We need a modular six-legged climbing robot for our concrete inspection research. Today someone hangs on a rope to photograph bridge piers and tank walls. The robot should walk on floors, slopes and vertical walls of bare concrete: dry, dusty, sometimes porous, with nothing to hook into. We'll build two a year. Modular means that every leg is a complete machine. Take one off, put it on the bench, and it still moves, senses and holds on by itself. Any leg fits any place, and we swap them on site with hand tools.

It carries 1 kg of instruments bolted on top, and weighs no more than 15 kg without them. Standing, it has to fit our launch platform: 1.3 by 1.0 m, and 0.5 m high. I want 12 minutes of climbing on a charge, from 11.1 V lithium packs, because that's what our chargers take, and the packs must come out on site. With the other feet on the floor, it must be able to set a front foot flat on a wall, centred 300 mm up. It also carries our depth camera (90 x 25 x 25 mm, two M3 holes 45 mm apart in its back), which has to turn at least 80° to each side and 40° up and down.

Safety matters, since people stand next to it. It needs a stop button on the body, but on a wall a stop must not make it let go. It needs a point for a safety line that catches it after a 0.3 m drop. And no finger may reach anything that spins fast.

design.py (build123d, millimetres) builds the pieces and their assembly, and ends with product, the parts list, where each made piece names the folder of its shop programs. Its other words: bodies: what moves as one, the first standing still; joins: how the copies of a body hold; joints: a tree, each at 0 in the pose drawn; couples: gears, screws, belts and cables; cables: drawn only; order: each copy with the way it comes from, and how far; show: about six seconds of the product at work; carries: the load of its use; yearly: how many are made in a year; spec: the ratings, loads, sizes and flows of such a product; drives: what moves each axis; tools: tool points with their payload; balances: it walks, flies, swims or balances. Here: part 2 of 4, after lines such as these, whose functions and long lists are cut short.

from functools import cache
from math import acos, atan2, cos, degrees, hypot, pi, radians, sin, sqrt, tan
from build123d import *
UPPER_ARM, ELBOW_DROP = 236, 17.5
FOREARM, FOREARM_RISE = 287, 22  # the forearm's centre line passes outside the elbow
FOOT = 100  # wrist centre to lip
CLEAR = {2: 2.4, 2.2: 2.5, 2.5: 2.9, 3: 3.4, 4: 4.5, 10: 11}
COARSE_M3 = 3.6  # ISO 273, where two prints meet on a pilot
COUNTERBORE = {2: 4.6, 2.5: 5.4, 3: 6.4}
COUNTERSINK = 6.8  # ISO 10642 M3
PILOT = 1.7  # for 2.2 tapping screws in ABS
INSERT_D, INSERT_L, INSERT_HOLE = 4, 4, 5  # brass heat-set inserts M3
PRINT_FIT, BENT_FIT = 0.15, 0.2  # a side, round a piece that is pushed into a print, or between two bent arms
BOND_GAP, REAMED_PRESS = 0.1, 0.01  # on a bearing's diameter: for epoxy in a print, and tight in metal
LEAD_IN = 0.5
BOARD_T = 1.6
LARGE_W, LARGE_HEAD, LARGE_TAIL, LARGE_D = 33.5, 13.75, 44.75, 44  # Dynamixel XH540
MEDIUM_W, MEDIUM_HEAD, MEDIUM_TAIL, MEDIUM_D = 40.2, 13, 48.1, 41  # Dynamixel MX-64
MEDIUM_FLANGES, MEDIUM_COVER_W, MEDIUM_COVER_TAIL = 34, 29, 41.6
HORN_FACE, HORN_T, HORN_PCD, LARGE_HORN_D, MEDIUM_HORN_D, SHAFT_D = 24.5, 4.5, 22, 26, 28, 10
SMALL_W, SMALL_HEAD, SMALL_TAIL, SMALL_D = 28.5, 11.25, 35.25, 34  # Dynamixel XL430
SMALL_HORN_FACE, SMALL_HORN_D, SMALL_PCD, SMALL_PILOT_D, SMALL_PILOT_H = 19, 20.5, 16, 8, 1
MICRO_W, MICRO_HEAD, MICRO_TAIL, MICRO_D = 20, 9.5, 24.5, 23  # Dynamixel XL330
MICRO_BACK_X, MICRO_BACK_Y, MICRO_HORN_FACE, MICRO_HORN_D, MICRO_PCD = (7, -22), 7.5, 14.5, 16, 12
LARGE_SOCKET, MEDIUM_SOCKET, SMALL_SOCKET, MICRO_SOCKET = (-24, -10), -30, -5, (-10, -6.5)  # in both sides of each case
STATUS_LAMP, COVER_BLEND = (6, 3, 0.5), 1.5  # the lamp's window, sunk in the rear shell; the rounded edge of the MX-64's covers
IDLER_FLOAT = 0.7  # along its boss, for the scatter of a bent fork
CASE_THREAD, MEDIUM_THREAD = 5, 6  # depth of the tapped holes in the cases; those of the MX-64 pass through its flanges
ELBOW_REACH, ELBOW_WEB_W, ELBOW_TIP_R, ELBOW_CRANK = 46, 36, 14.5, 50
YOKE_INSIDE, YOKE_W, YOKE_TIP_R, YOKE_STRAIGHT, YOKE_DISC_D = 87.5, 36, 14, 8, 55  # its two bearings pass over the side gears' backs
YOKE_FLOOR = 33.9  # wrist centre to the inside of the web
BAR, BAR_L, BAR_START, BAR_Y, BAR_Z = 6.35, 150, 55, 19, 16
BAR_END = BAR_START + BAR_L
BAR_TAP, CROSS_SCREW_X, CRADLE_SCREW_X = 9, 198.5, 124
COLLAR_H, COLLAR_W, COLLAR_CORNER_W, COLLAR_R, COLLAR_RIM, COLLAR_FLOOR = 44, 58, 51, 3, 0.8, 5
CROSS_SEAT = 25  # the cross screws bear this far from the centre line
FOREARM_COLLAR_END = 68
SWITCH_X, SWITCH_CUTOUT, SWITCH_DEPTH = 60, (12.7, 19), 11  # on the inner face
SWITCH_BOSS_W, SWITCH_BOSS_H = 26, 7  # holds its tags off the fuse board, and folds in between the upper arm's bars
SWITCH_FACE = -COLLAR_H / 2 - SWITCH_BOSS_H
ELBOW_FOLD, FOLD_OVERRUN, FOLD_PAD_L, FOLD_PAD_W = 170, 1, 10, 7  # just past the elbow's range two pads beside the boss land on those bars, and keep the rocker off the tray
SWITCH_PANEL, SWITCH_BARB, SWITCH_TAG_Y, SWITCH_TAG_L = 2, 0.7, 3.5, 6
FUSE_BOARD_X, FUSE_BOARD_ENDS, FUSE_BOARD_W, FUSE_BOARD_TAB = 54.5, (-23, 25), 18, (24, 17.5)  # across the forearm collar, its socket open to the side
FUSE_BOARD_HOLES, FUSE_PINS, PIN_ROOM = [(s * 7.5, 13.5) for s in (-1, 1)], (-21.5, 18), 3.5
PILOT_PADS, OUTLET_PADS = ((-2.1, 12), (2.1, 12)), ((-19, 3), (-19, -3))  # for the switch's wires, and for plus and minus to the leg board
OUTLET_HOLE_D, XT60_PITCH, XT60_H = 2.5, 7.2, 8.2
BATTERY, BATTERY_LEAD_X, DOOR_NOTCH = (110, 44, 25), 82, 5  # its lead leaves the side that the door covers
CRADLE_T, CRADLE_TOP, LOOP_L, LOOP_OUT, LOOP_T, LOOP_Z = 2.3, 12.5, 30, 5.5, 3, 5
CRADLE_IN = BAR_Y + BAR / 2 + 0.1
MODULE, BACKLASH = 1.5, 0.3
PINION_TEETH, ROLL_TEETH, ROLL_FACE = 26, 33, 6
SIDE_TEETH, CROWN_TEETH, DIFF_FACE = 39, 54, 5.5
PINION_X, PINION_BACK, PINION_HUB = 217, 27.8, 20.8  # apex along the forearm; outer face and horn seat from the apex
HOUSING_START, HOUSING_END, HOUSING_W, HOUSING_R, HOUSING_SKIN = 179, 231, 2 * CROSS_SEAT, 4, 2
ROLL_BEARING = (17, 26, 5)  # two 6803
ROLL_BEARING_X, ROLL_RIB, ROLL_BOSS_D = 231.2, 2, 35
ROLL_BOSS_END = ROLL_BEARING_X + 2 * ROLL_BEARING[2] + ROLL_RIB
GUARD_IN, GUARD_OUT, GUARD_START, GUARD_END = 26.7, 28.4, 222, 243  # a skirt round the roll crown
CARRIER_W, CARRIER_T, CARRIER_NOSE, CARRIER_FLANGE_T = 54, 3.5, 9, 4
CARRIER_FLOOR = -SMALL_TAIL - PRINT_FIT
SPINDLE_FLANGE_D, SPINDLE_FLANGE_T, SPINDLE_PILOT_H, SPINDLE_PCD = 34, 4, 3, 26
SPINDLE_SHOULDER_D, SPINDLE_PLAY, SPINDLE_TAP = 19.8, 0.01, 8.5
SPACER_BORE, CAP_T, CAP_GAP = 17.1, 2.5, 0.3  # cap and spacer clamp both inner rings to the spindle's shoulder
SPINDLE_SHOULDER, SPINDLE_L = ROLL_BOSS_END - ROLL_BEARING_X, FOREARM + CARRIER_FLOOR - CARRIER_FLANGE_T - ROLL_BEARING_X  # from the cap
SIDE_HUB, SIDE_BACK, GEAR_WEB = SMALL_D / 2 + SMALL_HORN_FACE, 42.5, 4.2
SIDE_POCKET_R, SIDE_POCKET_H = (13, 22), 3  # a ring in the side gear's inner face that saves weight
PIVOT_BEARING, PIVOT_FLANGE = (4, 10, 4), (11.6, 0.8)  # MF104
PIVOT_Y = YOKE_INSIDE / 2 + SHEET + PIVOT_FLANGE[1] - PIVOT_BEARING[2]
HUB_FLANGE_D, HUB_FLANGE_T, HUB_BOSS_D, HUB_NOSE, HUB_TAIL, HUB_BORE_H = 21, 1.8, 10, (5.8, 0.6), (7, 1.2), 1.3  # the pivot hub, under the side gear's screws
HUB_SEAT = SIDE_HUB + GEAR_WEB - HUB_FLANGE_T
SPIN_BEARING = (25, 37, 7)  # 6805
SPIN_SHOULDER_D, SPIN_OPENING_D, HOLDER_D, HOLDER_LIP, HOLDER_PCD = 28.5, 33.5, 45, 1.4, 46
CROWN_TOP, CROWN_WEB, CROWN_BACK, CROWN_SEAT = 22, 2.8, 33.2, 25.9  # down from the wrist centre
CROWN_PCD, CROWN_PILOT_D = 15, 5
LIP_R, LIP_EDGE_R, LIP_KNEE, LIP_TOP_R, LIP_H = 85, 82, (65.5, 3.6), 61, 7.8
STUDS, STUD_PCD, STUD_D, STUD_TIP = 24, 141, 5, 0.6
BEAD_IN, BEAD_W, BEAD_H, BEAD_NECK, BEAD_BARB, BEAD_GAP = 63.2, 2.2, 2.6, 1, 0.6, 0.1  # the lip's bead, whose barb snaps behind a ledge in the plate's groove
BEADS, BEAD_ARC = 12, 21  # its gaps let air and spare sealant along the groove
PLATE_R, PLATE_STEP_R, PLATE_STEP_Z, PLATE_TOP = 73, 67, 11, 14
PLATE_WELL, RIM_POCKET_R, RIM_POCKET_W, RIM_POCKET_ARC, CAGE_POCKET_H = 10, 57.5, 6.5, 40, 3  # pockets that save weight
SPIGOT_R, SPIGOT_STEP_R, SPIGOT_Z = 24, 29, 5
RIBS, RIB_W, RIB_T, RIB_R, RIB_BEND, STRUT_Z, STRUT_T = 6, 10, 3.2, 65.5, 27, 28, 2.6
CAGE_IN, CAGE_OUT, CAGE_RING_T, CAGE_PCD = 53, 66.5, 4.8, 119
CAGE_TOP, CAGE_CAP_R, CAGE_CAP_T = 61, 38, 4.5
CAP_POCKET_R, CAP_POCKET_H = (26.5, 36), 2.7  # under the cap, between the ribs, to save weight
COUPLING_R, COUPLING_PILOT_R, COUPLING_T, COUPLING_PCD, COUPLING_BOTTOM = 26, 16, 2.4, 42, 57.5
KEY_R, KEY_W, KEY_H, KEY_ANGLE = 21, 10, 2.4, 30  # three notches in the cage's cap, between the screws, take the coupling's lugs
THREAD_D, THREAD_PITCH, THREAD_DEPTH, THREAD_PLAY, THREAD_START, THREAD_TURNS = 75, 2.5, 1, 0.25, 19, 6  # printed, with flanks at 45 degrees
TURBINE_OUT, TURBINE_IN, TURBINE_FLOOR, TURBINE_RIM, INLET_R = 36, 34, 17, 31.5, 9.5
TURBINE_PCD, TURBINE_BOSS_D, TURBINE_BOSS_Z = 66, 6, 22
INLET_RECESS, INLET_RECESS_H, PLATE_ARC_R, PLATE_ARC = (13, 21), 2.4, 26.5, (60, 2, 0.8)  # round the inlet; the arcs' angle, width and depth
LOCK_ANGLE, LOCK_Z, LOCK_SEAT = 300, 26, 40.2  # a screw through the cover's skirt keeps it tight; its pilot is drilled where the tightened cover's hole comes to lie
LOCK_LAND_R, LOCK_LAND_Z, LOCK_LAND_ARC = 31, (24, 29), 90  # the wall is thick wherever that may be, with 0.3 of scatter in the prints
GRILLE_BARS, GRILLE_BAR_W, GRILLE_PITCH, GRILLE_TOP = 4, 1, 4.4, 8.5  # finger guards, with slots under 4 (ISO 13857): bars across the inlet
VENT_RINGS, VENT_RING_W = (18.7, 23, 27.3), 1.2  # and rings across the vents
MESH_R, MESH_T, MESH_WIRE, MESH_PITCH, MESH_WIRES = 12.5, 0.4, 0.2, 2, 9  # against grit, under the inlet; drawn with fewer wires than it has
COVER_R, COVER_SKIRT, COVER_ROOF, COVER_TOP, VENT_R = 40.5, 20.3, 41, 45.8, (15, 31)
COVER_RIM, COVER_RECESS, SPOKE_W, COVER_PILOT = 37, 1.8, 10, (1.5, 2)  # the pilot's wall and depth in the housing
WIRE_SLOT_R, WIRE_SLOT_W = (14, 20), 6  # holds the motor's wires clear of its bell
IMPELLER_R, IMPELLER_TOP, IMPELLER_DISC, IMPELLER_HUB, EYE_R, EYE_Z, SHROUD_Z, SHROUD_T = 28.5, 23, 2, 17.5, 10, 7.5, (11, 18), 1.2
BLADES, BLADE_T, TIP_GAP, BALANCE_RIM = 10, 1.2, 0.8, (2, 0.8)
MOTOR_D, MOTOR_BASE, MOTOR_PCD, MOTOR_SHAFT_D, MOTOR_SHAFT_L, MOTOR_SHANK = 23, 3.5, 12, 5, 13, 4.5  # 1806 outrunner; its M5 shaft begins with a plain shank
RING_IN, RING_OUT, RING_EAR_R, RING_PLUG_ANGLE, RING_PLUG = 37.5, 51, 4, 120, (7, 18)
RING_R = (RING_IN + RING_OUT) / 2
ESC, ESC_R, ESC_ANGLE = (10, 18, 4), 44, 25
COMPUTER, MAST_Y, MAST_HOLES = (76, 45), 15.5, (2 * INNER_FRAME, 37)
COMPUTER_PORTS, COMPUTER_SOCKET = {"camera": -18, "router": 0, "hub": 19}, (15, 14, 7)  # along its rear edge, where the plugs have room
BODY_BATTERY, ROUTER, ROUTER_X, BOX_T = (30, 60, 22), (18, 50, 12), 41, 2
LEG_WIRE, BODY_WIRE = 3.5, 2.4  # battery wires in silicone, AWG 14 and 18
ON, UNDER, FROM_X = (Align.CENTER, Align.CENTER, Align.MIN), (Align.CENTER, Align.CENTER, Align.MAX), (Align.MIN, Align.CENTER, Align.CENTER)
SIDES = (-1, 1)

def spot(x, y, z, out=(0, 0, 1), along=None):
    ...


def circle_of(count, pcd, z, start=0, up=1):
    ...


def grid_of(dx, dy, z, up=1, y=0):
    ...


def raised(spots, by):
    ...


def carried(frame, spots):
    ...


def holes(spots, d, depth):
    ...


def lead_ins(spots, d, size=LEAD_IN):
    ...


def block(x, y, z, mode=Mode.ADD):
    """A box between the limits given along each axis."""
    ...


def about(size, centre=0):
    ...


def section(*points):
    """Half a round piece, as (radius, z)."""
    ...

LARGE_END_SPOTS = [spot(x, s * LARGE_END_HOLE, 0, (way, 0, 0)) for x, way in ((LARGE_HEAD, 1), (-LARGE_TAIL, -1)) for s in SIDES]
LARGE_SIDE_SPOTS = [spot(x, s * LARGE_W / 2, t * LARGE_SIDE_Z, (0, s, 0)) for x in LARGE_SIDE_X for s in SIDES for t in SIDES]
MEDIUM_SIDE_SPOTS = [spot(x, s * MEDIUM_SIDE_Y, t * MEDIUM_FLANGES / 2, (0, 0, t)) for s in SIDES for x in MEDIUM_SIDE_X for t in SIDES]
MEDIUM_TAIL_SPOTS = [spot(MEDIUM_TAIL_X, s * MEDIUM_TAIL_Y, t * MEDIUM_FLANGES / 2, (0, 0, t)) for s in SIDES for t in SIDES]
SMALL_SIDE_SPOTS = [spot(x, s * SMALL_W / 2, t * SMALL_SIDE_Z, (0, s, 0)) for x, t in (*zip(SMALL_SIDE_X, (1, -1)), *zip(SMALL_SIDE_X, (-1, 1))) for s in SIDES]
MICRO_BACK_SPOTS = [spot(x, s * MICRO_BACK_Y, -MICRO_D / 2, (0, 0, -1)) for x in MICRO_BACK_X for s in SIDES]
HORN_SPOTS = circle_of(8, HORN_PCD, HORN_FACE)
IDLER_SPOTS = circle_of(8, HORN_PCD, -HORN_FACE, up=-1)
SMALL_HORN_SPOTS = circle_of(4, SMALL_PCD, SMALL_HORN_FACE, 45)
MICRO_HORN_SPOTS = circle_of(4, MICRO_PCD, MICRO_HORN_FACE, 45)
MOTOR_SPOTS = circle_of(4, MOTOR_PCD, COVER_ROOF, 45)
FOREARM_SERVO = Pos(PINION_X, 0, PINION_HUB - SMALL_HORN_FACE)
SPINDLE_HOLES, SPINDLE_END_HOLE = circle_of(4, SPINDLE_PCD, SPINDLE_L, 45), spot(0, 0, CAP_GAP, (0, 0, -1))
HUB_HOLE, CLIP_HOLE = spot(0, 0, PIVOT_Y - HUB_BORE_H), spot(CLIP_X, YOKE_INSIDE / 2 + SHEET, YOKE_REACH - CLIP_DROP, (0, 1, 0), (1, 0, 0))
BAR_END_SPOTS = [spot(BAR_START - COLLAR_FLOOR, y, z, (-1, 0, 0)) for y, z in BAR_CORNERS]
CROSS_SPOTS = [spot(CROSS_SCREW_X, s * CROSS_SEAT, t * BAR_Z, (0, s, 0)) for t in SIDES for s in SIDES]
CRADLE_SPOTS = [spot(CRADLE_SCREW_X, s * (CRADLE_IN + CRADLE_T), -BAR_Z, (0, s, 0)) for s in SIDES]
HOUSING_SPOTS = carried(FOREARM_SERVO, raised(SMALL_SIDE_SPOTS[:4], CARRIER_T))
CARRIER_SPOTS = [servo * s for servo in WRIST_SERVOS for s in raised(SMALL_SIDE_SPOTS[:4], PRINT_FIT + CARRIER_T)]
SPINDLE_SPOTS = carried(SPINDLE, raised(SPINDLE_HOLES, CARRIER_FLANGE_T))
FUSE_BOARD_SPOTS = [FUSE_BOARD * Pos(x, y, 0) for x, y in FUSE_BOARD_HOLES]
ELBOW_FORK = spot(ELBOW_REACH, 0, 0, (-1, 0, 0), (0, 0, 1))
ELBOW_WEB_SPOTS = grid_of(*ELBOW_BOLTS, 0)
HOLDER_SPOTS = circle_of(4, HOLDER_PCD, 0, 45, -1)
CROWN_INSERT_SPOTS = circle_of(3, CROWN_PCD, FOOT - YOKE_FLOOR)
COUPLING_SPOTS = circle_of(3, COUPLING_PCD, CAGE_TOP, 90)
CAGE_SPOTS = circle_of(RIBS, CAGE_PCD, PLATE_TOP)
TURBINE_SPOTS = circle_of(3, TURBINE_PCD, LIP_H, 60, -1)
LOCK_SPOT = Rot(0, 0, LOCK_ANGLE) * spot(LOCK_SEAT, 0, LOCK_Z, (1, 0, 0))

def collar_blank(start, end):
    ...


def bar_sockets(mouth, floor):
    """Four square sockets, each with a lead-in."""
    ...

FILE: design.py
def make_forearm_collar():
    pad_ends, lean = (ELBOW_REACH, ELBOW_REACH + FOLD_PAD_L), radians(180 - ELBOW_FOLD - FOLD_OVERRUN)
    pad_face = [(x, (BAR_Z + BAR / 2 - ELBOW_DROP - x * sin(lean)) / cos(lean) - FOREARM_RISE) for x in pad_ends]
    with BuildPart() as collar:
        add(collar_blank(ELBOW_REACH, FOREARM_COLLAR_END))
        block((ELBOW_REACH, FOREARM_COLLAR_END), about(SWITCH_BOSS_W), (SWITCH_FACE, COLLAR_RIM - COLLAR_H / 2))
        fillet(collar.edges().filter_by(Axis.X).group_by(Axis.Z)[0], 2)
        with BuildSketch(*[Plane.XZ.offset(s * BAR_Y) for s in SIDES]):  # the pads slope, to lie flat on the upper arm's lower bars
            Polygon(*pad_face, *[(x, COLLAR_RIM - COLLAR_H / 2) for x in pad_ends[::-1]], align=None)
        extrude(amount=FOLD_PAD_W / 2, both=True)
        bar_sockets(FOREARM_COLLAR_END, BAR_START)
        holes(BAR_END_SPOTS, CLEAR[3], COLLAR_FLOOR)
        holes(raised(BAR_END_SPOTS, BAR_START - COLLAR_FLOOR - ELBOW_REACH), COUNTERBORE[3], BAR_START - COLLAR_FLOOR - ELBOW_REACH)
        holes(carried(ELBOW_FORK, ELBOW_WEB_SPOTS), INSERT_D, INSERT_HOLE)
        slot = about(SWITCH_CUTOUT[0] + 2 * PRINT_FIT, SWITCH_X)
        block(slot, about(SWITCH_CUTOUT[1] + 2 * PRINT_FIT), (SWITCH_FACE, 0), Mode.SUBTRACT)
        block(slot, about(SWITCH_CUTOUT[1] + 3), (SWITCH_FACE + SWITCH_PANEL, 0), Mode.SUBTRACT)  # the switch's wings spring out behind a panel
        width, (tab_w, tab_top) = about(FUSE_BOARD_W + 2 * PRINT_FIT), FUSE_BOARD_TAB
        block((FUSE_BOARD_X, FOREARM_COLLAR_END), (FUSE_BOARD_ENDS[0] - PRINT_FIT, COLLAR_W), width, Mode.SUBTRACT)  # the fuse board's pocket, open toward the battery's plug
        block((FUSE_BOARD_X, FOREARM_COLLAR_END), about(tab_w + 2 * PRINT_FIT), (0, tab_top + PRINT_FIT), Mode.SUBTRACT)
        block((FUSE_BOARD_X - PIN_ROOM, FUSE_BOARD_X), FUSE_PINS, about(FUSE_BOARD_W - 2), Mode.SUBTRACT)
        block((FUSE_BOARD_X - PIN_ROOM, FUSE_BOARD_X), about(2 * PILOT_PADS[1][0] + 4), (0, PILOT_PADS[1][1] + 2), Mode.SUBTRACT)
        holes(FUSE_BOARD_SPOTS, PILOT, 6)
        with BuildSketch(Plane.XZ):  # way out for its wires
            with Locations((FUSE_BOARD_X + BOARD_T + LEG_WIRE / 2, 0)):
                SlotCenterToCenter(2 * OUTLET_PADS[0][1], LEG_WIRE + 1.5, rotation=90)
        extrude(amount=COLLAR_W, mode=Mode.SUBTRACT)
    return collar.part


def make_fuse_board():
    tab_w, tab_top = FUSE_BOARD_TAB
    with BuildPart() as board:
        with BuildSketch() as outline:
            with Locations((sum(FUSE_BOARD_ENDS) / 2, 0)):
                Rectangle(FUSE_BOARD_ENDS[1] - FUSE_BOARD_ENDS[0], FUSE_BOARD_W)
            Rectangle(tab_w, tab_top, align=(Align.CENTER, Align.MIN))
            fillet(outline.vertices(), 0.5)
            with Locations(*FUSE_BOARD_HOLES):
                Circle(CLEAR[2.2] / 2, mode=Mode.SUBTRACT)
            with Locations(*OUTLET_PADS):
                Circle(OUTLET_HOLE_D / 2, mode=Mode.SUBTRACT)
        extrude(amount=BOARD_T)
    return board.part


def cradle(side):
    """One wall of the U round the battery, with its share of the floor. The two meet under a lower bar."""
    start, end, floor = FOREARM_COLLAR_END + 0.3, HOUSING_START - 0.3, -BAR_Z - BAR / 2
    outside = CRADLE_IN + CRADLE_T
    with BuildPart() as wall:
        block((start, end), (BAR_Y + side * PRINT_FIT, side * outside), (floor - CRADLE_T, CRADLE_TOP))
        chamfer(wall.edges().filter_by(Axis.X).group_by(Axis.Z)[0].sort_by(Axis.Y)[::side][-1], 1)
        with BuildSketch(Plane.XY.offset(LOOP_Z)) as loop:  # for a strap
            with Locations((CRADLE_SCREW_X, side * (outside + LOOP_OUT / 2))):
                Rectangle(LOOP_L, LOOP_OUT)
            fillet(loop.vertices().group_by(Axis.Y)[::side][-1], 2)
            with Locations((CRADLE_SCREW_X, side * (outside + (LOOP_OUT - 2) / 2))):
                Rectangle(LOOP_L - 2 * LOOP_T, LOOP_OUT - 2, mode=Mode.SUBTRACT)
        extrude(amount=LOOP_T)
        block((start, end), about(2 * CRADLE_IN), (floor, CRADLE_TOP), Mode.SUBTRACT)
        holes(CRADLE_SPOTS, CLEAR[3], CRADLE_T)
    return wall.part


def make_battery_cradle():
    return cradle(-1)


def make_battery_door():
    """Comes off with one screw, and the pack slides out behind it; the leads under the cradle stay tied."""
    with BuildPart() as door:
        add(cradle(1))
        with BuildSketch(Plane.XZ):  # a corner is cut away for the pack's lead
            with Locations((FOREARM_COLLAR_END, CRADLE_TOP)):
                RectangleRounded(2 * (BATTERY_LEAD_X + DOOR_NOTCH - FOREARM_COLLAR_END), 2 * (CRADLE_TOP + DOOR_NOTCH), DOOR_NOTCH)
        extrude(amount=-COLLAR_W, mode=Mode.SUBTRACT)
    return door.part


# ================================================================ Wrist
def cone_point(teeth, mate, back, up):
    """(radius, z) on a bevel gear whose apex is the origin: `back` from the heel along the pitch cone, `up` modules square to it."""
    angle, length = atan2(teeth, mate), MODULE * hypot(teeth, mate) / 2
    share = 1 - back / length
    return share * (length * sin(angle) + up * MODULE * cos(angle)), share * (length * cos(angle) - up * MODULE * sin(angle))


def root_line(teeth, mate, face):
    """Toe and heel of the cone on which the teeth stand."""
    return cone_point(teeth, mate, face + 0.4, -1.25), cone_point(teeth, mate, -0.4, -1.25)


def bevel_teeth(teeth, mate, face, start=0):
    """Involute teeth of the back cone's spur gear, tapering to the apex; one lies at the angle `start`."""
    angle, length, pressure = atan2(teeth, mate), MODULE * hypot(teeth, mate) / 2, radians(20)
    pitch_r = length * tan(angle)

    def flank(up):
        r = pitch_r + up * MODULE
        roll = acos(min(pitch_r * cos(pressure) / r, 1))
        half = (pi * MODULE - BACKLASH) / 4 / pitch_r + tan(pressure) - pressure - tan(roll) + roll
        return r * cos(half) - pitch_r, r * sin(half)

    with BuildPart() as tooth:
        for back in (0, face):
            share, (r, z) = 1 - back / length, cone_point(teeth, mate, back, 0)
            with BuildSketch(Plane((r, 0, z), x_dir=(cos(angle), 0, -sin(angle)), z_dir=(sin(angle), 0, cos(angle)))):
                with BuildLine():
                    left, right = ([(share * u, s * share * v) for u, v in map(flank, (-1.45, 0, 1))] for s in SIDES)
                    ThreePointArc(*left)
                    Line(left[2], right[2])
                    ThreePointArc(*right[::-1])
                    Line(right[0], left[0])
                make_face()
        loft(ruled=True)
    with PolarLocations(0, teeth, start):
        add(tooth.part)


def make_roll_pinion():
    toe, heel = root_line(PINION_TEETH, ROLL_TEETH, ROLL_FACE)
    with BuildPart() as pinion:
        revolve(section((0, PINION_HUB), (toe[0] - 1, PINION_HUB), toe, heel, (heel[0], PINION_BACK), (0, PINION_BACK)), Axis.Z)
        bevel_teeth(PINION_TEETH, ROLL_TEETH, ROLL_FACE, 180 / PINION_TEETH)
        holes([spot(0, 0, PINION_HUB, (0, 0, -1))], SMALL_PILOT_D + 2 * PRINT_FIT, SMALL_PILOT_H + 0.2)
        holes(circle_of(4, SMALL_PCD, PINION_HUB + GEAR_WEB, 45), CLEAR[2], GEAR_WEB)
        holes(circle_of(4, SMALL_PCD, PINION_BACK, 45), COUNTERBORE[2], PINION_BACK - PINION_HUB - GEAR_WEB)
    return pinion.part


def make_side_gear():
    toe, heel = root_line(SIDE_TEETH, CROWN_TEETH, DIFF_FACE)
    with BuildPart() as gear:
        revolve(section((0, SIDE_HUB), (toe[0] - 1, SIDE_HUB), toe, heel, (heel[0], SIDE_BACK), (0, SIDE_BACK)), Axis.Z)
        bevel_teeth(SIDE_TEETH, CROWN_TEETH, DIFF_FACE, 180)
        with BuildSketch(Plane.XY.offset(SIDE_HUB)):
            Circle(SIDE_POCKET_R[1])
            Circle(SIDE_POCKET_R[0], mode=Mode.SUBTRACT)
        extrude(amount=SIDE_POCKET_H, mode=Mode.SUBTRACT)
        holes([spot(0, 0, SIDE_BACK)], HUB_FLANGE_D + 2 * PRINT_FIT, SIDE_BACK - HUB_SEAT)  # pilots the pivot hub
        lead_ins([spot(0, 0, SIDE_BACK)], HUB_FLANGE_D + 2 * PRINT_FIT)
        holes([spot(0, 0, HUB_SEAT)], SMALL_PILOT_D + 2 * PRINT_FIT, HUB_SEAT - SIDE_HUB)
        holes(circle_of(4, SMALL_PCD, HUB_SEAT, 45), CLEAR[2], HUB_SEAT - SIDE_HUB)
    return gear.part


def make_pivot_hub():
    """Screwed to the horn with its side gear. A shoulder screw pilots in it, and clamps the pivot bearing to its nose, whose cone leads the yoke on."""
    flange, face, (nose_d, nose_h), (tail_d, tail_h) = HUB_FLANGE_D / 2, HUB_SEAT + HUB_FLANGE_T, HUB_NOSE, HUB_TAIL
    with BuildPart() as hub:
        revolve(section((0, HUB_SEAT - tail_h), (tail_d / 2, HUB_SEAT - tail_h), (tail_d / 2, HUB_SEAT), (flange, HUB_SEAT), (flange, face), (HUB_BOSS_D / 2, face),
                        (HUB_BOSS_D / 2, PIVOT_Y - nose_h), (nose_d / 2 + nose_h, PIVOT_Y - nose_h), (nose_d / 2, PIVOT_Y), (0, PIVOT_Y)), Axis.Z)
        holes([spot(0, 0, PIVOT_Y)], PIVOT_BEARING[0], HUB_BORE_H)
        holes([HUB_HOLE], 3, PIVOT_Y)  # tapped M3
        holes(circle_of(4, SMALL_PCD, face, 45), CLEAR[2], HUB_FLANGE_T)
    return hub.part


def make_wrist_housing():
    servo_z, pocket_end = FOREARM_SERVO.position.Z, ROLL_BEARING_X - CAP_T - 0.3
    top, seat, width = COLLAR_H / 2, ROLL_BEARING[1] + BOND_GAP, ROLL_BEARING[2]
    with BuildPart() as housing:
        with BuildSketch(Plane.YZ.offset(HOUSING_START)):
            RectangleRounded(HOUSING_W, COLLAR_H, HOUSING_R)
        extrude(amount=HOUSING_END - HOUSING_START)
        chamfer(housing.edges().group_by(Axis.X)[-1], 2)
        with BuildSketch():  # bearing boss and skirt
            Polygon((GUARD_START, 0), (ROLL_BOSS_END, 0), (ROLL_BOSS_END, ROLL_BOSS_D / 2), (HOUSING_END, ROLL_BOSS_D / 2), (HOUSING_END, GUARD_IN), (GUARD_END, GUARD_IN), (GUARD_END, GUARD_OUT),
                    (HOUSING_END - 1, GUARD_OUT), (GUARD_START, COLLAR_H / 2 - 1), align=None)
        revolve(axis=Axis.X)
        block((PINION_X - SMALL_TAIL - PRINT_FIT, pocket_end), about(SMALL_W + 2 * PRINT_FIT), (servo_z - SMALL_D / 2, GUARD_OUT), Mode.SUBTRACT)
        holes([spot(PINION_X, 0, GUARD_OUT)], MODULE * PINION_TEETH + 5, GUARD_OUT - PINION_HUB + 2.3)  # recess round the pinion
        block(about(14, PINION_X + SMALL_SOCKET), about(HOUSING_W - 2 * HOUSING_R), (-top, servo_z - SMALL_D / 2 + 6), Mode.SUBTRACT)  # window over both of the servo's sockets
        bar_sockets(HOUSING_START, BAR_END + 0.3)
        holes([spot(HOUSING_START, 0, 0, (-1, 0, 0))], ROLL_BEARING[1] + 1, pocket_end - HOUSING_START)  # way in for the upper bearing and the cap
        holes([spot(pocket_end, 0, 0, (-1, 0, 0))], seat, ROLL_BEARING_X + width - pocket_end)
        holes([spot(ROLL_BOSS_END, 0, 0, (1, 0, 0))], seat, width)
        holes([spot(ROLL_BOSS_END, 0, 0, (1, 0, 0))], ROLL_BEARING[1] - 2.4, 2 * width)
        lead_ins([spot(pocket_end, 0, 0, (-1, 0, 0)), spot(ROLL_BOSS_END, 0, 0, (1, 0, 0))], seat)
        holes(CROSS_SPOTS, CLEAR[3], CROSS_SEAT - BAR_Y)
        wall, skin = SMALL_W / 2 + CARRIER_T, HOUSING_W / 2 - HOUSING_SKIN
        with BuildSketch():  # a pocket in each side, with a pitched roof that prints unsupported
            for s in SIDES:
                Polygon(*[(HOUSING_START, s * wall), (GUARD_START - 4, s * wall), (GUARD_START, s * (wall + skin) / 2), (GUARD_START - 4, s * skin), (HOUSING_START, s * skin)][::s], align=None)
        extrude(amount=BAR_Z - BAR / 2 - HOUSING_SKIN, both=True, mode=Mode.SUBTRACT)
        holes(HOUSING_SPOTS, CLEAR[2.5], CARRIER_T)
        holes(raised(HOUSING_SPOTS, 8), COUNTERBORE[2.5], 8)
    return housing.part


def make_roll_spindle():
    r, shoulder, flange, back = (ROLL_BEARING[0] - SPINDLE_PLAY) / 2, SPINDLE_SHOULDER_D / 2, SPINDLE_FLANGE_D / 2, SPINDLE_L - SPINDLE_FLANGE_T
    with BuildPart() as spindle:
        revolve(section((0, CAP_GAP), (r - LEAD_IN, CAP_GAP), (r, CAP_GAP + LEAD_IN), (r, SPINDLE_SHOULDER), (shoulder, SPINDLE_SHOULDER), (shoulder, back), (flange, back), (flange, SPINDLE_L), (0, SPINDLE_L)), Axis.Z)
        holes(SPINDLE_HOLES, 3, SPINDLE_FLANGE_T)  # all tapped M3
        holes([SPINDLE_END_HOLE], 3, SPINDLE_TAP)
    return spindle.part


def make_roll_spacer():
    return ring(SPACER_BORE, SPINDLE_SHOULDER_D, ROLL_RIB)


def make_spindle_cap():
    with BuildPart() as cap:
        add(ring(CLEAR[3], SPINDLE_SHOULDER_D, CAP_T))
        lead_ins([spot(0, 0, CAP_T)], CLEAR[3], (COUNTERSINK - CLEAR[3]) / 2)
    return cap.part


def make_wrist_carrier():
    """The roll crown, and two cheeks that clasp the pair of wrist servos."""
    apex, back = PINION_X - FOREARM, CARRIER_FLOOR - CARRIER_FLANGE_T
    toe, heel = root_line(ROLL_TEETH, PINION_TEETH, ROLL_FACE)
    half, bore, pilot, mouth = SMALL_W / 2 + PRINT_FIT, toe[0] - 0.7, SPINDLE_FLANGE_D / 2 + PRINT_FIT, back - apex - SPINDLE_PILOT_H
    with BuildPart() as crown:  # its bore narrows to a pilot for the spindle's flange
        revolve(section((bore, toe[1]), toe, heel, (heel[0], back - apex), (pilot, back - apex), (pilot, mouth), (bore, mouth - (bore - pilot))), Axis.Z)
        bevel_teeth(ROLL_TEETH, PINION_TEETH, ROLL_FACE)
    with BuildPart() as carrier:
        with BuildSketch(Plane.YZ.offset(back)):
            Rectangle(CARRIER_W, 2 * (half + CARRIER_T))
            Circle(heel[0])
        extrude(amount=CARRIER_FLANGE_T)
        for s in SIDES:
            with BuildSketch(Plane.XY.offset(s * half)) as cheek:
                with Locations((CARRIER_FLOOR, 0)):
                    Rectangle(CARRIER_NOSE - CARRIER_FLOOR, CARRIER_W, align=(Align.MIN, Align.CENTER))
                fillet(cheek.vertices().group_by(Axis.X)[-1], 4)
                with Locations((SMALL_SOCKET - 2, 0)):  # window for the servos' plugs
                    RectangleRounded(18, 12, 2, mode=Mode.SUBTRACT)
            extrude(amount=s * CARRIER_T)
        with Locations(spot(apex, 0, 0, (1, 0, 0), (0, 0, 1))):
            add(crown.part)
        with BuildSketch(Plane.YZ.offset(CARRIER_FLOOR)):  # lead-ins where the servos slide in
            with GridLocations(CARRIER_W, 2 * half, 2, 2):
                RegularPolygon(LEAD_IN, 4)
        extrude(amount=CARRIER_NOSE - CARRIER_FLOOR, mode=Mode.SUBTRACT)
        holes(SPINDLE_SPOTS, CLEAR[3], CARRIER_FLANGE_T)
        lead_ins(SPINDLE_SPOTS, CLEAR[3], (COUNTERSINK - CLEAR[3]) / 2)
        holes(CARRIER_SPOTS, CLEAR[2.5], CARRIER_T)
    return carrier.part


def make_cup_crown():
    """Apex at the origin, z toward the cup: a dish over the spin bearing, with a hub through it."""
    toe, heel = root_line(CROWN_TEETH, SIDE_TEETH, DIFF_FACE)
    hub, shoulder, dish, under = (SPIN_BEARING[0] - BOND_GAP) / 2, YOKE_FLOOR - SPIN_BEARING[2], YOKE_DISC_D / 2 + 1, CROWN_TOP + CROWN_WEB
    with BuildPart() as crown:
        revolve(section((0, CROWN_TOP), (dish + 1, CROWN_TOP), toe, heel, (heel[0], CROWN_BACK), (heel[0] - 3.5, CROWN_BACK), (dish + 1, under + 1.5), (dish, under), (SPIN_SHOULDER_D / 2, under),
                        (SPIN_SHOULDER_D / 2, shoulder), (hub, shoulder), (hub, YOKE_FLOOR - LEAD_IN), (hub - LEAD_IN, YOKE_FLOOR), (0, YOKE_FLOOR)), Axis.Z)
        bevel_teeth(CROWN_TEETH, SIDE_TEETH, DIFF_FACE, 90)
        holes(circle_of(3, CROWN_PCD, YOKE_FLOOR), CLEAR[3], YOKE_FLOOR)
        holes(circle_of(3, CROWN_PCD, CROWN_TOP, up=-1), COUNTERBORE[3], CROWN_SEAT - CROWN_TOP)
        holes([spot(0, 0, YOKE_FLOOR)], CROWN_PILOT_D + 2 * PRINT_FIT, YOKE_FLOOR)  # takes the coupling's pilot
    return crown.part


def make_bearing_holder():
    seat, width = SPIN_BEARING[1] + BOND_GAP, SPIN_BEARING[2]
    with BuildPart() as holder:
        with BuildSketch() as outline:  # a ring, with a lug for each insert
            Circle(HOLDER_D / 2)
            with PolarLocations(HOLDER_PCD / 2, len(HOLDER_SPOTS), 45):
                Circle((YOKE_DISC_D - HOLDER_PCD) / 2)
            fillet([v for v in outline.vertices() if abs(hypot(v.X, v.Y) - HOLDER_D / 2) < 0.01 and abs(v.Y) > 0.01], 3)
        extrude(amount=width + HOLDER_LIP)
        chamfer(holder.edges().group_by(Axis.Z)[-1], LEAD_IN)
        holes([spot(0, 0, 0, (0, 0, -1))], seat, width)
        lead_ins([spot(0, 0, 0, (0, 0, -1))], seat)
        holes([spot(0, 0, width + HOLDER_LIP)], SPIN_OPENING_D, HOLDER_LIP)
        holes(HOLDER_SPOTS, INSERT_D, INSERT_HOLE)
    return holder.part


# ================================================================ Foot
def coupling_keys(z, gap=0):
    with BuildSketch(Plane.XY.offset(z)) as keys:
        with PolarLocations(0, 3, KEY_ANGLE):
            Rectangle(KEY_R + KEY_W, KEY_W + 2 * gap, align=(Align.MIN, Align.CENTER))
        Circle(KEY_R + gap, mode=Mode.INTERSECT)
    return keys.sketch


def make_leg_coupling():
    top, flange, boss, pilot = FOOT - YOKE_FLOOR, CAGE_TOP + COUPLING_T, SPIN_SHOULDER_D / 2, CROWN_PILOT_D / 2
    with BuildPart() as coupling:
        revolve(section((0, COUPLING_BOTTOM), (COUPLING_PILOT_R - LEAD_IN, COUPLING_BOTTOM), (COUPLING_PILOT_R, COUPLING_BOTTOM + LEAD_IN), (COUPLING_PILOT_R, CAGE_TOP), (COUPLING_R, CAGE_TOP),
                        (COUPLING_R, flange), (boss, flange), (boss, top), (pilot, top), (pilot, top + 2), (pilot - LEAD_IN, top + 2 + LEAD_IN), (0, top + 2 + LEAD_IN)), Axis.Z)
        extrude(coupling_keys(CAGE_TOP), amount=-KEY_H)
        holes(CROWN_INSERT_SPOTS, INSERT_D, INSERT_HOLE)
        holes(raised(COUPLING_SPOTS, COUPLING_T), COARSE_M3, COUPLING_T)
        lead_ins(raised(COUPLING_SPOTS, COUPLING_T), COARSE_M3, (COUNTERSINK - COARSE_M3) / 2)
    return coupling.part


def rim_pockets(further_out):
    """Six curved slots between the screws, where cage and plate meet."""
    with BuildSketch(Plane.XY.offset(PLATE_TOP)) as pockets:
        with PolarLocations(0, RIBS, 180 / RIBS):
            SlotArc(Edge.make_circle(RIM_POCKET_R + further_out, start_angle=-RIM_POCKET_ARC / 2, end_angle=RIM_POCKET_ARC / 2), RIM_POCKET_W)
    return pockets.sketch


def make_cup_cage():
    ring_top, inside, spring = PLATE_TOP + CAGE_RING_T, RIB_R - RIB_T, CAGE_TOP - RIB_BEND
    with BuildPart() as rib:
        with BuildSketch(Plane.XZ):
            with BuildLine():
                Polyline((RIB_R - RIB_BEND, CAGE_TOP - RIB_T), (COUPLING_R, CAGE_TOP - RIB_T), (COUPLING_R, CAGE_TOP), (RIB_R - RIB_BEND, CAGE_TOP))
                RadiusArc((RIB_R - RIB_BEND, CAGE_TOP), (RIB_R, spring), RIB_BEND)
                Polyline((RIB_R, spring), (RIB_R, ring_top), (inside, ring_top), (inside, STRUT_Z - STRUT_T), (CAGE_IN + 0.5 + STRUT_T, ring_top), (CAGE_IN + 0.5, ring_top), (inside, STRUT_Z), (inside, spring))
                RadiusArc((inside, spring), (RIB_R - RIB_BEND, CAGE_TOP - RIB_T), RIB_T - RIB_BEND)
            make_face()
        extrude(amount=RIB_W / 2, both=True)
    with BuildPart() as cage:
        revolve(section((CAGE_IN, PLATE_TOP), (CAGE_OUT, PLATE_TOP), (CAGE_OUT, ring_top), (CAGE_IN, ring_top)), Axis.Z)
        with PolarLocations(0, RIBS, 180 / RIBS):
            add(rib.part)
        with Locations((0, 0, CAGE_TOP)):
            Cylinder(CAGE_CAP_R, CAGE_CAP_T, align=UNDER)
        holes([spot(0, 0, CAGE_TOP)], 2 * (COUPLING_PILOT_R + PRINT_FIT), CAGE_CAP_T)
        with BuildSketch(Plane.XY.offset(CAGE_TOP - CAGE_CAP_T)) as pockets:
            Circle(CAP_POCKET_R[1])
            Circle(CAP_POCKET_R[0], mode=Mode.SUBTRACT)
            with PolarLocations(0, RIBS, 180 / RIBS):
                Rectangle(CAGE_CAP_R, RIB_W, align=(Align.MIN, Align.CENTER), mode=Mode.SUBTRACT)
            fillet(pockets.vertices(), 2)
        extrude(amount=CAP_POCKET_H, mode=Mode.SUBTRACT)
        extrude(coupling_keys(CAGE_TOP, PRINT_FIT), amount=-CAGE_CAP_T, mode=Mode.SUBTRACT)
        extrude(rim_pockets(1), amount=CAGE_POCKET_H, mode=Mode.SUBTRACT)
        holes(COUPLING_SPOTS, INSERT_D, CAGE_CAP_T)
        holes(raised(CAGE_SPOTS, CAGE_RING_T), COARSE_M3, CAGE_RING_T)
    return cage.part


def bead(gap=0):
    """The lip's bead from its outer root to its inner, or the groove that leaves a gap round it."""
    inner, neck, barb = BEAD_IN - gap, BEAD_IN + BEAD_W + gap, BEAD_IN + BEAD_W + BEAD_BARB + gap
    ledge, top, ramp = LIP_H + BEAD_NECK, LIP_H + BEAD_H + gap, 2 * BEAD_BARB
    return [(neck, LIP_H), (neck, ledge), (barb, ledge), (barb, top - ramp), (barb - ramp, top), (inner + LEAD_IN, top), (inner, top - LEAD_IN), (inner, LIP_H)]


def make_cup_plate():
    bore, step, ridge = SPIGOT_R + PRINT_FIT, SPIGOT_STEP_R + 0.3, CAGE_IN - PRINT_FIT
    (outer, _), *groove, (inner, _) = bead(BEAD_GAP)
    with BuildPart() as plate:
        revolve(section((bore, LIP_H), (PLATE_R, LIP_H), (PLATE_R - 1, PLATE_STEP_Z), (PLATE_STEP_R, PLATE_STEP_Z), (PLATE_STEP_R, PLATE_TOP), (ridge, PLATE_TOP), (ridge, PLATE_TOP + 1), (ridge - LEAD_IN, PLATE_TOP + 1.5),
                        (ridge - 2, PLATE_TOP + 1.5), (ridge - 2, PLATE_WELL), (RING_IN, PLATE_WELL), (RING_IN, PLATE_TOP), (step, PLATE_TOP), (step, PLATE_STEP_Z - 0.3), (bore, PLATE_STEP_Z - 0.3)), Axis.Z)
        revolve(section((outer + 0.3, LIP_H), (outer, LIP_H + 0.3), *groove, (inner, LIP_H + LEAD_IN), (inner - LEAD_IN, LIP_H)), Axis.Z, mode=Mode.SUBTRACT)
        with BuildSketch(Plane.XY.offset(LIP_H)):  # three arcs round the turbine's spigot, blind so that they hold the vacuum
            with PolarLocations(0, 3):
                SlotArc(Edge.make_circle(PLATE_ARC_R, start_angle=-PLATE_ARC[0] / 2, end_angle=PLATE_ARC[0] / 2), PLATE_ARC[1])
        extrude(amount=PLATE_ARC[2], mode=Mode.SUBTRACT)
        extrude(rim_pockets(0), amount=PLATE_WELL - PLATE_TOP, mode=Mode.SUBTRACT)
        holes(CAGE_SPOTS, INSERT_D, INSERT_HOLE)
        holes(TURBINE_SPOTS, CLEAR[2.2], PLATE_TOP - LIP_H)
        with BuildSketch(Plane.XY.offset(LIP_H)):  # the sensor ring's socket stands up through here
            with PolarLocations(RING_R, 1, RING_PLUG_ANGLE):
                RectangleRounded(*RING_PLUG, 1)
        extrude(amount=PLATE_TOP - LIP_H, mode=Mode.SUBTRACT)
    return plate.part


def make_sealing_lip():
    """Its barbed bead holds it against peeling. It is bedded in silicone sealant, which also eases the bead into its groove."""
    with BuildPart() as barbed:
        revolve(section(*bead()), Axis.Z, BEAD_ARC)
    with BuildPart() as lip:
        revolve(section((LIP_EDGE_R, 0), (LIP_R, 0), (LIP_R, 0.6), (PLATE_R, LIP_H), (LIP_TOP_R, LIP_H), LIP_KNEE), Axis.Z)
        with PolarLocations(0, BEADS):
            add(barbed.part)
        with Locations(*circle_of(STUDS, STUD_PCD, STUD_TIP)):
            Cone(STUD_D / 2 - 1, STUD_D / 2 + 0.3, LIP_KNEE[1], align=ON)
    return lip.part


def make_sensor_ring():
    with BuildPart() as board:
        with BuildSketch() as outline:
            Circle(RING_OUT)
            Circle(RING_IN, mode=Mode.SUBTRACT)
            with PolarLocations(TURBINE_PCD / 2 + RING_EAR_R, 3, 60):  # ears under the turbine's screws
                SlotCenterToCenter(2 * RING_EAR_R, 2 * RING_EAR_R)
            fillet([v for v in outline.vertices() if abs(hypot(v.X, v.Y) - RING_IN) < 0.01 and abs(v.Y) > 0.01], 1)
        extrude(amount=BOARD_T)
        holes(circle_of(3, TURBINE_PCD, BOARD_T, 60), CLEAR[2.2], BOARD_T)
    return board.part

def thread_groove(root, phase):
    """The turns of a right-hand groove, from its floor at the radius `root` out past the crests; a negative depth runs inward."""
    depth = (THREAD_DEPTH + 0.1) * (1 if root < THREAD_D / 2 else -1)
    floor, z = THREAD_PITCH / 4 - THREAD_DEPTH / 2, THREAD_START - THREAD_PITCH / 2 + phase
    with BuildPart() as turn:
        with BuildSketch(Plane.XZ):
            Polygon((root, z - floor), (root + depth, z - floor - abs(depth)), (root + depth, z + floor + abs(depth)), (root, z + floor), align=None)
        with BuildLine():
            Helix(THREAD_PITCH, THREAD_PITCH, root, (0, 0, z))
        sweep(is_frenet=True)
    return [Pos(0, 0, k * THREAD_PITCH) * turn.part for k in range(THREAD_TURNS)]


def make_turbine_housing():
    throat, rim = EYE_R + SHROUD_T + TIP_GAP, IMPELLER_R + TIP_GAP
    cone = [z - SHROUD_T - TIP_GAP for z in SHROUD_Z]
    thread, (inner, outer), deep = THREAD_D / 2, INLET_RECESS, SPIGOT_Z + INLET_RECESS_H
    wall, (low, high) = TURBINE_IN + 1, LOCK_LAND_Z
    with BuildPart() as land:  # for the cover's lock screw
        revolve(section((wall, low - (wall - LOCK_LAND_R)), (wall, high), (LOCK_LAND_R, high), (LOCK_LAND_R, low)), Axis.Z, LOCK_LAND_ARC)
    with BuildPart() as housing:
        revolve(section((INLET_R, SPIGOT_Z), (inner, SPIGOT_Z), (inner + INLET_RECESS_H, deep), (outer - 1, deep), (outer, SPIGOT_Z), (SPIGOT_R - 1.5, SPIGOT_Z),
                        (SPIGOT_R, SPIGOT_Z + 1.5), (SPIGOT_R, PLATE_STEP_Z), (SPIGOT_STEP_R, PLATE_STEP_Z), (SPIGOT_STEP_R, PLATE_TOP), (TURBINE_OUT, PLATE_TOP),
                        (TURBINE_OUT, THREAD_START - 1.5), (thread, THREAD_START), (thread, TURBINE_RIM - 1.3), (thread - 1.3, TURBINE_RIM), (TURBINE_IN, TURBINE_RIM), (TURBINE_IN, TURBINE_FLOOR),
                        (rim + 1.5, TURBINE_FLOOR), (rim, cone[1]), (throat, cone[0]), (throat, EYE_Z - TIP_GAP), (INLET_R, EYE_Z - TIP_GAP)), Axis.Z)
        for turn in thread_groove(thread - THREAD_DEPTH, 0):
            add(turn, mode=Mode.SUBTRACT)
        with BuildSketch(Plane.XY.offset(PLATE_TOP + 1)):  # diffuser vanes, and three bosses among them
            with PolarLocations((rim + 1 + TURBINE_IN) / 2 + 0.5, 9, 0):
                Rectangle(6.6, 1.4, rotation=-50)
            with PolarLocations(TURBINE_PCD / 2, 3, 60):
                Circle(TURBINE_BOSS_D / 2 - 0.1)
        extrude(amount=TURBINE_BOSS_Z - PLATE_TOP - 1)
        with PolarLocations(0, 1, LOCK_ANGLE - LOCK_LAND_ARC / 2):
            add(land.part)
        for r, top in ((INLET_R + 1, EYE_Z - TIP_GAP), (EYE_R - TIP_GAP, GRILLE_TOP)):  # the guard's bars are deeper within the impeller's eye
            with BuildSketch(Plane.XY.offset(SPIGOT_Z)):
                with GridLocations(GRILLE_PITCH, 0, GRILLE_BARS, 1):
                    Rectangle(GRILLE_BAR_W, 2 * r)
                Circle(r, mode=Mode.INTERSECT)
            extrude(amount=top - SPIGOT_Z)
        holes(circle_of(3, TURBINE_PCD, PLATE_TOP, 60, -1), PILOT, TURBINE_BOSS_Z - PLATE_TOP - 1.4)
        holes([LOCK_SPOT], PILOT, LOCK_SEAT - IMPELLER_R)
    return housing.part


def make_motor_cover():
    """Screwed tight: it seats on the housing's rim, the upper flanks of its thread bear, and all the play lies under them."""
    root = THREAD_D / 2 + THREAD_PLAY
    crest, relief = root - THREAD_DEPTH, root + 0.1
    pilot, inside, tip = TURBINE_IN - PRINT_FIT, TURBINE_IN - PRINT_FIT - COVER_PILOT[0], TURBINE_RIM - COVER_PILOT[1]
    with BuildSketch() as guard:
        for r in reversed(VENT_RINGS):
            Circle(r + VENT_RING_W / 2)
            Circle(r - VENT_RING_W / 2, mode=Mode.SUBTRACT)
    with BuildPart() as cover:
        revolve(section((COVER_R, TURBINE_RIM), (relief, TURBINE_RIM), (relief, TURBINE_RIM - 1), (crest, TURBINE_RIM - 2.3), (crest, COVER_SKIRT + 1.2), (relief + 0.1, COVER_SKIRT), (COVER_R, COVER_SKIRT)), Axis.Z)
        for turn in thread_groove(root, THREAD_PITCH / 2 + THREAD_PLAY)[:-1]:
            add(turn, mode=Mode.SUBTRACT)
        revolve(section((0, COVER_ROOF), (relief + 0.3, COVER_ROOF), (relief + 0.3, TURBINE_RIM + 6.5), (inside, TURBINE_RIM), (inside, tip), (pilot - LEAD_IN, tip), (pilot, tip + LEAD_IN), (pilot, TURBINE_RIM),
                        (COVER_R, TURBINE_RIM), (COVER_R, COVER_TOP - 1), (COVER_R - 1, COVER_TOP), (0, COVER_TOP)), Axis.Z)
        for r, depth in ((VENT_R[1], COVER_TOP - COVER_ROOF), (COVER_RIM, COVER_RECESS)):  # vents, in a recess whose spokes stay level with the rim, to lie on the bed
            with BuildSketch(Plane.XY.offset(COVER_TOP)) as sectors:
                Circle(r)
                Circle(VENT_R[0], mode=Mode.SUBTRACT)
                with PolarLocations(0, 2, 0, 180):
                    Rectangle(2 * COVER_R, SPOKE_W, mode=Mode.SUBTRACT)
                fillet(sectors.vertices(), 2)
                add(guard.sketch, mode=Mode.SUBTRACT)
            extrude(amount=-depth, mode=Mode.SUBTRACT)
        block(WIRE_SLOT_R, about(WIRE_SLOT_W), (COVER_ROOF, COVER_TOP), Mode.SUBTRACT)
        holes([LOCK_SPOT], CLEAR[2.2], LOCK_SEAT - TURBINE_IN)
        holes(raised([LOCK_SPOT], 1), COUNTERBORE[2], 1)
        holes(raised(MOTOR_SPOTS, COVER_TOP - COVER_ROOF), CLEAR[2], COVER_TOP - COVER_ROOF)
        holes([spot(0, 0, COVER_TOP)], 5, COVER_TOP - COVER_ROOF)
    return cover.part


def make_impeller():
    """Shrouded, with straight radial blades. Sintered nylon, since no support could be taken out of its passages."""
    under, eye = IMPELLER_TOP - IMPELLER_DISC, EYE_R + SHROUD_T
    rim_r, rim_top = IMPELLER_R - BALANCE_RIM[0], IMPELLER_TOP + BALANCE_RIM[1]  # a rim that is pared to balance it
    shroud = [(EYE_R, SHROUD_Z[0] - 0.4), (IMPELLER_R, SHROUD_Z[1])]
    with BuildPart() as blade:
        with BuildSketch(Plane.XZ):
            Polygon((EYE_R + 0.5, SHROUD_Z[0] - 0.8), (IMPELLER_R - 0.2, SHROUD_Z[1] - 0.6), (IMPELLER_R - 0.2, under + 0.5), (EYE_R + 0.5, under + 0.5), align=None)
        extrude(amount=BLADE_T / 2, both=True)
    with BuildPart() as impeller:
        revolve(section((0, IMPELLER_HUB), (5, IMPELLER_HUB), (8.5, under), (IMPELLER_R, under), (IMPELLER_R, rim_top), (rim_r, rim_top), (rim_r, IMPELLER_TOP), (0, IMPELLER_TOP)), Axis.Z)
        with PolarLocations(0, BLADES):
            add(blade.part)
        revolve(section((EYE_R, EYE_Z), (eye, EYE_Z), (eye, SHROUD_Z[0] - SHROUD_T), (IMPELLER_R, SHROUD_Z[1] - SHROUD_T), *shroud[::-1]), Axis.Z)
        holes([spot(0, 0, IMPELLER_TOP)], MOTOR_SHAFT_D, IMPELLER_TOP - IMPELLER_HUB)  # reamed for the motor's shank
    return impeller.part


# ================================================================ Bought units, modelled simply
def servo_case(width, head, tail, depth, corner):
    """A case of three shells, with the two seams between them and the status lamp's window."""
    with BuildPart() as case:
        block((-tail, head), about(width), about(depth))
        chamfer(case.edges().filter_by(Axis.Z), corner)
        chamfer(case.edges().group_by(Axis.Z)[0] + case.edges().group_by(Axis.Z)[-1], 0.6)
        with BuildSketch(*[Plane.XY.offset(s * (depth / 2 - depth / 6)) for s in SIDES]):
            with Locations(((head - tail) / 2, 0)):
                Rectangle(head + tail + 2, width + 2)
                Rectangle(head + tail - 0.6, width - 0.6, mode=Mode.SUBTRACT)
        extrude(amount=0.2, both=True, mode=Mode.SUBTRACT)
        block((head - STATUS_LAMP[2], head), about(STATUS_LAMP[0]), (-depth / 2, STATUS_LAMP[1] - depth / 2), Mode.SUBTRACT)
    return case.part


def horn_wells(d, face):
    """Room for the horn and its shaft in front, and for the idler round its boss behind."""
    depth = face - HORN_FACE + HORN_T + 0.1
    holes([spot(0, 0, face)], d + 1, depth)
    holes([spot(0, 0, -face, (0, 0, -1))], d + 1, depth + IDLER_FLOAT)
    holes([spot(0, 0, face)], SHAFT_D + 0.1, depth + 10)
    with Locations((0, 0, -HORN_FACE + 0.3)):
        Cylinder(SHAFT_D / 2, HORN_T + IDLER_FLOAT, align=ON)


def case_screws(spots):
    """Sunk heads, each with its key socket."""
    holes(spots, 4.6, 1.5)
    with Locations(*raised(spots, -1.5)):
        Cylinder(1.9, 1.2, align=ON)
    holes(spots, 1.6, 1.3)


def make_large_servo():
    with BuildPart() as servo:
        add(servo_case(LARGE_W, LARGE_HEAD, LARGE_TAIL, LARGE_D, 2.5))
        horn_wells(LARGE_HORN_D, LARGE_D / 2)
        holes(LARGE_END_SPOTS + LARGE_SIDE_SPOTS, 2.5, CASE_THREAD)
        case_screws([spot(-LARGE_TAIL + 4, s * 12.5, t * LARGE_D / 2, (0, 0, t)) for s in SIDES for t in SIDES])
        for s in SIDES:  # sockets
            block(about(10, LARGE_SOCKET[0]), (s * (LARGE_W / 2 - 5), s * LARGE_W), about(4.5, LARGE_SOCKET[1]), Mode.SUBTRACT)
    return servo.part


def make_medium_servo():
    with BuildPart() as servo:
        block((-MEDIUM_TAIL, MEDIUM_HEAD), about(MEDIUM_W), about(MEDIUM_FLANGES))
        chamfer(servo.edges().filter_by(Axis.Z), 3.5)
        chamfer(servo.edges().group_by(Axis.Z)[0] + servo.edges().group_by(Axis.Z)[-1], 0.4)
        with BuildSketch():  # covers
            with Locations((-MEDIUM_COVER_TAIL, 0)):
                RectangleRounded(MEDIUM_COVER_TAIL + MEDIUM_HEAD, MEDIUM_COVER_W, 3, align=(Align.MIN, Align.CENTER))
        extrude(amount=MEDIUM_D / 2, both=True)
        fillet(servo.edges().group_by(Axis.Z)[0] + servo.edges().group_by(Axis.Z)[-1], COVER_BLEND)
        for s in SIDES:  # the waist between the flanges, and the sockets in it
            block((-MEDIUM_TAIL + 6, MEDIUM_HEAD - 6), (s * (MEDIUM_W / 2 - 2), s * MEDIUM_W), about(MEDIUM_FLANGES - 12), Mode.SUBTRACT)
            block(about(10, MEDIUM_SOCKET), (s * (MEDIUM_W / 2 - 7), s * MEDIUM_W), about(4.5), Mode.SUBTRACT)
        block((-MEDIUM_TAIL, -MEDIUM_TAIL + 2), about(MEDIUM_COVER_W), about(MEDIUM_FLANGES - 12), Mode.SUBTRACT)
        with BuildSketch(*[Plane.XY.offset(s * (MEDIUM_FLANGES / 2 - MEDIUM_THREAD - 1)) for s in SIDES]):  # seams of its three shells, across the head
            with Locations((MEDIUM_HEAD, 0)):
                Rectangle(0.6, MEDIUM_W)
        extrude(amount=0.2, both=True, mode=Mode.SUBTRACT)
        horn_wells(MEDIUM_HORN_D + 0.4, MEDIUM_D / 2)
        holes(MEDIUM_SIDE_SPOTS + MEDIUM_TAIL_SPOTS, 2.5, MEDIUM_THREAD)
        case_screws([spot(-MEDIUM_COVER_TAIL + 4, s * (MEDIUM_COVER_W / 2 - 4), t * MEDIUM_D / 2, (0, 0, t)) for s in SIDES for t in SIDES])
    return servo.part


def horn(d):
    with BuildPart() as output:
        with Locations((0, 0, HORN_FACE)):
            Cylinder(d / 2, HORN_T, align=UNDER)
            Cylinder(SHAFT_D / 2, HORN_T + 10, align=UNDER)
        holes(HORN_SPOTS, 2.5, HORN_T)
        holes([spot(0, 0, HORN_FACE)], 4, 2)
    return output.part


def make_large_horn():
    return horn(LARGE_HORN_D)


def make_medium_horn():
    return horn(MEDIUM_HORN_D)


def make_idler():
    with BuildPart() as idler:
        with Locations((0, 0, -HORN_FACE)):
            Cylinder(LARGE_HORN_D / 2, HORN_T, align=ON)
        holes([spot(0, 0, -HORN_FACE, (0, 0, -1))], SHAFT_D + 0.06, HORN_T)
        holes(IDLER_SPOTS, 2.5, HORN_T)
    return idler.part


def make_small_servo():
    with BuildPart() as servo:
        add(servo_case(SMALL_W, SMALL_HEAD, SMALL_TAIL, SMALL_D, 1))
        holes([spot(0, 0, SMALL_D / 2)], SMALL_HORN_D + 0.6, 2.6)
        holes([spot(0, 0, SMALL_D / 2)], 8.1, 12)
        holes(SMALL_SIDE_SPOTS, 2.5, CASE_THREAD)
        case_screws([spot(-SMALL_TAIL + 4, s * (SMALL_W / 2 - 4), -SMALL_D / 2, (0, 0, -1)) for s in SIDES])
        for s in SIDES:  # sockets
            block(about(10, SMALL_SOCKET), (s * (SMALL_W / 2 - 6), s * SMALL_W), (-SMALL_D / 2, -SMALL_D / 2 + 4.5), Mode.SUBTRACT)
    return servo.part


def make_small_horn():
    with BuildPart() as output:
        with Locations((0, 0, SMALL_HORN_FACE)):
            Cylinder(SMALL_HORN_D / 2, HORN_T, align=UNDER)
            Cylinder(4, 13.9, align=UNDER)
            Cylinder(SMALL_PILOT_D / 2, SMALL_PILOT_H, align=ON)
        holes(SMALL_HORN_SPOTS, 2, HORN_T)
        holes([spot(0, 0, SMALL_HORN_FACE + SMALL_PILOT_H)], 5, SMALL_PILOT_H)  # over its centre screw
    return output.part


def make_micro_servo():
    with BuildPart() as servo:
        add(servo_case(MICRO_W, MICRO_HEAD, MICRO_TAIL, MICRO_D, 1))
        holes([spot(0, 0, MICRO_D / 2)], MICRO_HORN_D + 0.6, 1.6)
        holes([spot(0, 0, MICRO_D / 2)], 6.1, 9)
        holes(MICRO_BACK_SPOTS, 2, CASE_THREAD)
        for s in SIDES:  # sockets
            block(about(8, MICRO_SOCKET[0]), (s * (MICRO_W / 2 - 4), s * MICRO_W), about(4, MICRO_SOCKET[1]), Mode.SUBTRACT)
    return servo.part


def make_micro_horn():
    with BuildPart() as output:
        with Locations((0, 0, MICRO_HORN_FACE)):
            Cylinder(MICRO_HORN_D / 2, HORN_T, align=UNDER)
            Cylinder(3, 11.9, align=UNDER)
        holes(MICRO_HORN_SPOTS, 2, HORN_T)
    return output.part


def make_turbine_stator():
    base = COVER_ROOF - MOTOR_BASE
    with BuildPart() as stator:
        revolve(section((1.05, COVER_ROOF), (MOTOR_D / 2 - 1.5, COVER_ROOF), (MOTOR_D / 2, base + 1), (MOTOR_D / 2, base), (3.5, base), (3.5, base - 2), (9, base - 2), (9, base - 8), (1.05, base - 8)), Axis.Z)
        holes(MOTOR_SPOTS, 2, MOTOR_BASE)
    return stator.part


def make_turbine_rotor():
    rim, r, shank = COVER_ROOF - MOTOR_BASE - 0.5, MOTOR_D / 2, (MOTOR_SHAFT_D - SPINDLE_PLAY) / 2
    with BuildPart() as rotor:
        revolve(section((0, COVER_ROOF - 0.5), (1, COVER_ROOF - 0.5), (1, rim - 7.6), (9.3, rim - 7.6), (9.3, rim), (r, rim), (r, IMPELLER_TOP + 3.5), (6, IMPELLER_TOP), (shank, IMPELLER_TOP),
                        (shank, IMPELLER_HUB), (MOTOR_SHAFT_D / 2, IMPELLER_HUB), (MOTOR_SHAFT_D / 2, IMPELLER_TOP - MOTOR_SHAFT_L), (0, IMPELLER_TOP - MOTOR_SHAFT_L)), Axis.Z)
    return rotor.part


def pack(size, edge):
    with BuildPart() as unit:
        Box(*size)
        fillet(unit.edges(), edge)
    return unit.part


def make_leg_battery():
    return pack(BATTERY, 1.5)


def make_body_battery():
    return pack(BODY_BATTERY, 2)


def make_router():
    return pack(ROUTER, 1)


def make_speed_controller():
    return pack(ESC, 0.8)


def make_grit_mesh():
    with BuildPart() as mesh:
        with BuildSketch():
            Circle(MESH_R)
            Circle(INLET_R, mode=Mode.SUBTRACT)
            with GridLocations(MESH_PITCH, 0, MESH_WIRES, 1):
                Rectangle(MESH_WIRE, 2 * MESH_R)
            with GridLocations(0, MESH_PITCH, 1, MESH_WIRES):
                Rectangle(2 * MESH_R, MESH_WIRE)
            Circle(MESH_R, mode=Mode.INTERSECT)
        extrude(amount=MESH_T)
    return mesh.part


def make_computer():
    with BuildPart() as computer:
        with BuildSketch():
            RectangleRounded(*COMPUTER, 3)
        extrude(amount=-BOARD_T)
        block(about(40), about(26, -8), (-BOARD_T, -5))
        with Locations((0, -8, -5)), GridLocations(4.8, 0, 9, 1):  # heat sink
            Box(1.6, 26, 7, align=UNDER)
        for x in COMPUTER_PORTS.values():  # two USB sockets, and the header for supply and hub
            block(about(COMPUTER_SOCKET[0], x), (COMPUTER[1] / 2 - COMPUTER_SOCKET[1], COMPUTER[1] / 2), (-BOARD_T, -BOARD_T - COMPUTER_SOCKET[2]))
        holes(grid_of(*MAST_HOLES, 0), 3.2, BOARD_T)
    return computer.part
